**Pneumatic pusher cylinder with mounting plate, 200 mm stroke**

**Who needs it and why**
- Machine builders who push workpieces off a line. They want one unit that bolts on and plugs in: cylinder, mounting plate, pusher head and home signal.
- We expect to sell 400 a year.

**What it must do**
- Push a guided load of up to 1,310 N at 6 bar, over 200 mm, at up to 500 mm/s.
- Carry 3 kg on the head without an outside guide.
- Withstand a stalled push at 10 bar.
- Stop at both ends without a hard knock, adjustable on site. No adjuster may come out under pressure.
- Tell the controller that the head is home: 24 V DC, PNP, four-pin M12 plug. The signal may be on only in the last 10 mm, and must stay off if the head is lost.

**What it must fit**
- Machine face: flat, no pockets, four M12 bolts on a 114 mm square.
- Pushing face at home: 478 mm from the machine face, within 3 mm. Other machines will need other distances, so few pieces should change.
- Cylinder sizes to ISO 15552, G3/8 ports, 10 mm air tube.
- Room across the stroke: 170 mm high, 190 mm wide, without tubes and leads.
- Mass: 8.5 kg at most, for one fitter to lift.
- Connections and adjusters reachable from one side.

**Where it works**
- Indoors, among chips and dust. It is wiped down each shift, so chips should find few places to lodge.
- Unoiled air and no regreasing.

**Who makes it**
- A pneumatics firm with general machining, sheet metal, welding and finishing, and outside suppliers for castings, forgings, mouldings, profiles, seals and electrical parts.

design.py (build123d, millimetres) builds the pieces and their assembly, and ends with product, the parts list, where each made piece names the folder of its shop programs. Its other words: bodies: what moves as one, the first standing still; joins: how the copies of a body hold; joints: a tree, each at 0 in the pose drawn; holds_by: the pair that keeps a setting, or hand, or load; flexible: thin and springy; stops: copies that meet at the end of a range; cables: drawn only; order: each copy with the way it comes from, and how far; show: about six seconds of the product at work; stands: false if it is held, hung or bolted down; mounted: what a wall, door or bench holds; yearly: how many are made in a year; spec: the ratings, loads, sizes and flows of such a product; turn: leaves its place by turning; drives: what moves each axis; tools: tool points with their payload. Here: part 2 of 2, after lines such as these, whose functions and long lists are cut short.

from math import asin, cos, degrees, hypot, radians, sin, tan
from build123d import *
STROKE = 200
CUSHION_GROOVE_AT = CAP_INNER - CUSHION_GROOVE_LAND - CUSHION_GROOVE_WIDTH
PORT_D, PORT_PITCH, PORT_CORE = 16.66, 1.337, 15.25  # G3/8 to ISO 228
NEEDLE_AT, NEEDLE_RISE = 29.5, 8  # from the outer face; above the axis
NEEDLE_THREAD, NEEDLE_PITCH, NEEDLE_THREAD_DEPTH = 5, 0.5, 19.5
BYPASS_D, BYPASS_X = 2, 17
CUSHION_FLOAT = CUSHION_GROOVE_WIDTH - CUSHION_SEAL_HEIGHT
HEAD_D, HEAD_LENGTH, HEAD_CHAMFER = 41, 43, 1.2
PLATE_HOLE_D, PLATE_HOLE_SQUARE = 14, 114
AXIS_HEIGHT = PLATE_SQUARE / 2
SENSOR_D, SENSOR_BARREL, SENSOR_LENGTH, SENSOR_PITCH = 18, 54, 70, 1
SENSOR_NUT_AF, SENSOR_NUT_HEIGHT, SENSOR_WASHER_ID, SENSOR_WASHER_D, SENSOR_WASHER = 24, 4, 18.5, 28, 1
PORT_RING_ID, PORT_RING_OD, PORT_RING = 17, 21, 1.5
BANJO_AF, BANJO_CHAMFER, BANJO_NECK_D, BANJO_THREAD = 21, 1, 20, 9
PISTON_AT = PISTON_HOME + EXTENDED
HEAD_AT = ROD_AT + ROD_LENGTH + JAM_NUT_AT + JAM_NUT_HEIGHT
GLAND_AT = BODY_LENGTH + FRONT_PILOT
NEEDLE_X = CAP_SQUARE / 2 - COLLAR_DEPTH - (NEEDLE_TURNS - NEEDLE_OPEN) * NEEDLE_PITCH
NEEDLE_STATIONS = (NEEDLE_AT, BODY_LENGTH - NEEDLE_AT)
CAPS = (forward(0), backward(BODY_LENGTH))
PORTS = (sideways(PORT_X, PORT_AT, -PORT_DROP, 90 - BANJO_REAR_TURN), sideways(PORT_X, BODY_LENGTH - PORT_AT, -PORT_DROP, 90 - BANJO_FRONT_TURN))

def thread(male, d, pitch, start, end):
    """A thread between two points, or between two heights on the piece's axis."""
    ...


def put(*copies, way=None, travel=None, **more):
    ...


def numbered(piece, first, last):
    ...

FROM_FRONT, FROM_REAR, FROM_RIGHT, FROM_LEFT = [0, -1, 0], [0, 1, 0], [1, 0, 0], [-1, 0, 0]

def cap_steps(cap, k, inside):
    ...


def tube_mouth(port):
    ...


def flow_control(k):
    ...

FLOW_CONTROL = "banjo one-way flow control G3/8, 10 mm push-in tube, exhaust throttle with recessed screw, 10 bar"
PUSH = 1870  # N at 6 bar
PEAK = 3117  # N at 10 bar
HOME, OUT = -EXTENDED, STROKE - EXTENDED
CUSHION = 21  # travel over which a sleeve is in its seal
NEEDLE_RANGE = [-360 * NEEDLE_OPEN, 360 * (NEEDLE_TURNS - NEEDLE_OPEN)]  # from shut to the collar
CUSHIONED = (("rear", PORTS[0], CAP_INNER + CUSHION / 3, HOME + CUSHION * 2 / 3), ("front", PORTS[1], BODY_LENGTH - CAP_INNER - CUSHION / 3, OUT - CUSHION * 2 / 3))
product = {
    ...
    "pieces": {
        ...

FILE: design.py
        "Rod seal": {"bought": "pneumatic rod seal and wiper 20 x 30 x 10.7, polyurethane, self-retaining in a 32.2 groove, 16 bar", "material": "TPU", "finish": "black rubber", "grams": 4},
        "Bumper": {"bought": "polyurethane washer 22 x 40 x 3, 90 Shore A", "material": "TPU", "finish": "#c9b26a plastic", "grams": 3},
        "Guide band": {"bought": "split piston guide band 63 x 60 x 8", "material": "graphite-filled PA6", "flexible": True, "finish": "dark grey plastic", "grams": 4},
        "Magnet band": {"bought": "flexible ferrite magnet band 5 x 3.9 for a 63 piston", "material": "rubber-bonded ferrite", "finish": "#3b322d plastic", "grams": 11},
        "Rod bush": {"bought": "sintered bronze bush 20 x 26 x 20", "material": "sintered bronze SINT-A50, oil-soaked", "finish": "bronze", "grams": 29},
        # the flow controls are tightened to 8 N m, which presses the ring with 28 MPa
        "Port seal": {"bought": "polyamide sealing ring 17 x 21 x 1.5 for G 3/8 air fittings, 16 bar", "material": "PA6", "finish": "#4a2226 plastic", "grams": 0.2},
        # one bought unit: its throttle, check valve and seals are not drawn, and its body swivels on the stem
        "Flow control stem": {"bought": FLOW_CONTROL, "material": "nickel-plated brass", "finish": "nickel", "grams": 60, "threads": [thread(True, PORT_D, PORT_PITCH, PORT_RING, -BANJO_THREAD)]},
        "Flow control body": {"bought": FLOW_CONTROL, "material": "PBT-GF30", "finish": "#171b24 plastic", "grams": 13},
        "Flow control collet": {"bought": FLOW_CONTROL, "material": "acetal (POM)", "finish": "dark grey plastic", "grams": 1},
        "Home sensor": {"bought": "inductive proximity sensor M18x1 x 70, flush, 8 mm range, PNP normally open, 10 to 30 V DC, 200 mA, M12 plug, IP67", "material": "coated brass", "finish": "#181c1c paint", "grams": 45,
                        "threads": [thread(True, SENSOR_D, SENSOR_PITCH, 0, SENSOR_BARREL)]},
        "Sensor nut": {"bought": "thin panel nut M18x1, hexagon 24, 4 thick, brass", "material": "brass", "finish": "#181c1c paint", "grams": 8, "threads": [thread(False, SENSOR_D, SENSOR_PITCH, 0, SENSOR_NUT_HEIGHT)]},
        "Sensor washer": {"bought": "lock washer 18.5 x 28 x 1 for an M18 sensor", "material": "spring steel", "finish": "blackened steel", "grams": 3},  # its teeth are not drawn
    },
    "bodies": {
        "cylinder": ["Mounting plate-1"],
        "rod": ["Piston rod-1", "Piston-1", "Cushion sleeve-1", "Cushion sleeve-2", "Bumper-1", "Bumper-2", "Piston nut-1", "Piston O-ring-1", "Piston seal-1", "Piston seal-2", "Magnet band-1", "Guide band-1", "Jam nut-1", "Pusher head-1", "Head plug-1", "Head plug-2"],
        "rear needle": ["Cushion needle-1", "Needle O-ring-1"],
        "front needle": ["Cushion needle-2", "Needle O-ring-2"],
        "rear cushion seal": ["Cushion seal-1"],
        "front cushion seal": ["Cushion seal-2"],
    },
    "joins": [
        ["Rod bush-1", "Gland-1", "press"],  # sold oversize (s7) for its H7 seat, and drawn at nominal size
        ["Rod seal-1", "Gland-1", "snap"],
        ["Needle circlip-1", "Rear cap-1", "snap"],
        ["Needle circlip-2", "Front cap-1", "snap"],
        # medium-strength thread locker; piston nut and gland at 30 N m, sleeve nuts at 10 N m
        ["Piston nut-1", "Piston rod-1", "glue"],
        ["Gland-1", "Front cap-1", "glue"],
        *[[f"Sleeve nut-{nut}", f"Tie rod-{k}", "glue"] for k in range(1, 5) for nut in (k, 9 - k)],
        # low-strength thread locker and 10 N m, so that the screws come out and the sleeve nuts stay
        *[[f"Plate screw-{k}", f"Sleeve nut-{k}", "glue"] for k in range(1, 5)],
        *[[f"Bracket screw-{k}", f"Sleeve nut-{9 - k}", "glue"] for k in range(1, 5)],
        # low-strength thread locker, so that the set screws can make way for a carrier's screws
        *[[f"Head plug-{k}", "Pusher head-1", "glue"] for k in (1, 2)],
        # MAG fillets, laid in a jig before the bracket is painted
        ["Link plate-1", "Bracket angle-1", "weld"],
        ["Sensor plate-1", "Link plate-1", "weld"],
        *[[f"Weld bead-{k}", plate, "weld"] for k in range(1, 5) for plate in ("Link plate-1", "Bracket angle-1" if k < 3 else "Sensor plate-1")],
    ],
    "joints": [
        # no guide is fitted: the undriven rod turns without end against its seals
        {"name": "stroke", "type": "turn-slide", "on": "cylinder", "moves": "rod", "at": [0, -GLAND_AT, AXIS_HEIGHT], "axis": FROM_FRONT, "range": {"slide": [HOME, OUT], "turn": [-180, 180]}},
        *[{"name": f"{end} cushion", "type": "screw", "on": "cylinder", "moves": f"{end} needle", "at": [NEEDLE_X, -station, AXIS_HEIGHT + NEEDLE_RISE], "axis": FROM_RIGHT, "pitch": NEEDLE_PITCH,
           "range": NEEDLE_RANGE, "holds_by": [f"Needle O-ring-{k}", f"{end.capitalize()} cap-1"]}
          for k, end, station in zip((1, 2), ("rear", "front"), NEEDLE_STATIONS)],
        # the air moves each cushion seal across its groove
        *[{"name": f"{end} check", "type": "slide", "on": "cylinder", "moves": f"{end} cushion seal", "at": list((cap * Pos(0, 0, CUSHION_GROOVE_AT)).position), "axis": inward,
           "range": [0, CUSHION_FLOAT], "holds_by": "load"}
          for end, cap, inward in zip(("rear", "front"), CAPS, (FROM_FRONT, FROM_REAR))],
    ],
    "stops": [
        {"joint": "stroke.slide", "at": HOME, "between": ["Bumper-1", "Rear cap-1"]},
        {"joint": "stroke.slide", "at": OUT, "between": ["Bumper-2", "Front cap-1"]},
        *[stop for k, end in ((1, "rear"), (2, "front")) for stop in (
            {"joint": f"{end} cushion", "at": NEEDLE_RANGE[0], "between": [f"Cushion needle-{k}", f"{end.capitalize()} cap-1"]},
            {"joint": f"{end} cushion", "at": NEEDLE_RANGE[1], "between": [f"Cushion needle-{k}", f"Needle collar-{k}"]})],
        *[{"joint": f"{end} check", "at": at, "between": [f"Cushion seal-{k}", f"{end.capitalize()} cap-1"]} for k, end in ((1, "rear"), (2, "front")) for at in (0, CUSHION_FLOAT)],
    ],
    # the ratings are the theoretical push; it pulls 1682 and 2803 N, and the seals take about 5 per cent of both
    "drives": [{"joint": "stroke.slide", "by": ["Barrel-1", "Piston-1"], "rated": PUSH, "peak": PEAK, "speed": 500, "brake": False}],
    "tools": [{"on": "Pusher head-1", "at": [0, -HEAD_AT - HEAD_LENGTH, AXIS_HEIGHT], "payload_kg": 3}],  # carried on the unguided rod; a guided load is pushed with up to 1310 N
    # Air: 6 bar (10 at most) from the host's 5/2 valve, by 10 mm tubes into the two flow controls; the rear one extends the rod. The host guards the head's path, and its stop button dumps the air.
    # 24 V DC rail from the host, 200 mA at most, to the home sensor's M12 plug: pin 1 plus, pin 3 minus, pin 4 the PNP output to the controller, on over the last 5 mm to home. Tubes and lead are the host's.
    "cables": [],
    # Bore, rod, sleeves and all seals get a film of lithium grease for pneumatics, which lasts their life on unoiled air.
    "order": [
        *cap_steps("Rear cap-1", 1, FROM_FRONT),
        # each tie rod is gripped by its shank, and its rear nut is run on to a gauge length and locked
        *[step for k in range(1, 5) for step in (
            {"group": f"tie bolt {k}", "steps": [put(f"Tie rod-{k}"), put(f"Sleeve nut-{k}", way=FROM_REAR, travel=15)]},
            put(f"@tie bolt {k}", way=FROM_REAR, travel=310))],
        # the fixture's four hexagon bits back the rear nuts and keep them from turning; the tie rods clock the barrel, then the front cap, before each meets its spigot
        put("Barrel-1", way=FROM_FRONT, travel=270),
        {"group": "piston rod", "steps": [
            put("Piston rod-1"),
            put("Cushion sleeve-2", way=FROM_REAR, travel=110),
            put("Bumper-2", way=FROM_REAR, travel=80),
            {"group": "piston", "steps": [
                put("Piston-1"),
                put("Piston O-ring-1", way=FROM_REAR, travel=20),
                put("Magnet band-1", in_place="wound"),
                put("Guide band-1", in_place="opened"),
                put("Piston seal-1", way=FROM_REAR, travel=15),
                put("Piston seal-2", way=FROM_FRONT, travel=15)]},
            put("@piston", way=FROM_REAR, travel=80),
            put("Bumper-1", way=FROM_REAR, travel=50),
            put("Cushion sleeve-1", way=FROM_REAR, travel=50),
            put("Piston nut-1", way=FROM_REAR, travel=20)]},
        put("@piston rod", way=FROM_FRONT, travel=160),
        {"group": "front end", "steps": [
            *cap_steps("Front cap-1", 2, FROM_REAR),
            {"group": "gland", "steps": [
                put("Gland-1"),
                put("Rod bush-1", way=FROM_REAR, travel=25),
                put("Rod seal-1", way=FROM_FRONT, travel=15),
                put("Gland O-ring-1", way=FROM_REAR, travel=20)]},
            put("@gland", way=FROM_FRONT, travel=25)]},
        put("@front end", way=FROM_FRONT, travel=320),
        put(*numbered("Sleeve nut", 5, 8), way=FROM_FRONT, travel=40),
        put("Port seal-1", "Port seal-2", way=FROM_RIGHT, travel=10),
        put(*flow_control(1), way=FROM_RIGHT, travel=15),
        put(*flow_control(2), way=FROM_RIGHT, travel=15),
        put("Mounting plate-1", way=FROM_REAR, travel=10),
        put(*numbered("Plate screw", 1, 4), way=FROM_REAR, travel=40),
        {"group": "bracket", "steps": [put("Bracket angle-1"), put("Link plate-1", way=FROM_LEFT, travel=10), put("Sensor plate-1", way=FROM_RIGHT, travel=10),
                                       put("Weld bead-1", "Weld bead-4", way=FROM_RIGHT, travel=10), put("Weld bead-2", "Weld bead-3", way=FROM_LEFT, travel=10)]},
        put("@bracket", way=FROM_FRONT, travel=270),
        put(*numbered("Bracket screw", 1, 4), way=FROM_FRONT, travel=30),
        put("Home sensor-1", way=FROM_RIGHT, travel=40),
        put("Sensor washer-1", way=FROM_RIGHT, travel=40),
        put("Sensor nut-1", way=FROM_RIGHT, travel=40),
        put("Jam nut-1", way=FROM_FRONT, travel=30),
        put("Pusher head-1", way=FROM_FRONT, travel=20),
        put(*numbered("Head plug", 1, 2), way=FROM_FRONT, travel=15),
    ],
    "show": [
        {"move": {"stroke.slide": HOME + CUSHION}, "seconds": 0.8},
        {"move": {"stroke.slide": HOME}, "seconds": 0.6},
        {"move": {"stroke.slide": OUT - CUSHION}, "seconds": 0.8},
        {"move": {"stroke.slide": OUT}, "seconds": 0.6},
        {"move": {"stroke.slide": HOME + CUSHION}, "seconds": 0.9},
        {"move": {"stroke.slide": HOME}, "seconds": 0.6},
        {"move": {"stroke.slide": 0}, "seconds": 1.5},
    ],
    "stands": False,
    "mounted": ["Mounting plate-1"],
    "spec": {
        "grams": 7000,  # estimate: 2.8 kg of cylinder, with plate, bracket, head and fittings
        "volts": 24,
        "mates": [["Mounting plate-1", f"holes {PLATE_HOLE_SQUARE}"], ["Rear cap-1", "G3/8"], ["Front cap-1", "G3/8"], ["Piston rod-1", "M16x1.5"]],
        "work": [{"drive": "stroke.slide", "by": "fluid", "out": "stroke.slide", "travel": STROKE, "newtons": 1310, "rated": PUSH}],
        "loads": [{"on": "Pusher head-1", "newtons": PEAK, "way": FROM_REAR}, {"in": "Barrel-1", "bar": 10}],
        "flows": [
            {"of": "air", "bar": 6, "in": tube_mouth(PORTS[0]), "out": [0, -PISTON_AT / 2, AXIS_HEIGHT], "bore": 6},
            # with a sleeve in its seal, the trapped air leaves past the needle only
            *[{"of": "air", "bar": 6, "in": [BYPASS_X, -station, AXIS_HEIGHT + NEEDLE_RISE], "out": tube_mouth(port),
               "open": {"stroke.slide": slide, f"{end} cushion": NEEDLE_RANGE[1]}, "shut": {"stroke.slide": slide, f"{end} cushion": NEEDLE_RANGE[0]}}
              for end, port, station, slide in CUSHIONED],
            # on reversal the supply air passes the lifted seal, even with the needle shut
            *[{"of": "air", "bar": 6, "in": tube_mouth(port), "out": [BYPASS_X, -station, AXIS_HEIGHT + NEEDLE_RISE],
               "open": {"stroke.slide": slide, f"{end} cushion": NEEDLE_RANGE[0], f"{end} check": CUSHION_FLOAT}, "shut": {"stroke.slide": slide, f"{end} cushion": NEEDLE_RANGE[0], f"{end} check": 0}}
              for end, port, station, slide in CUSHIONED],
        ],
    },
}
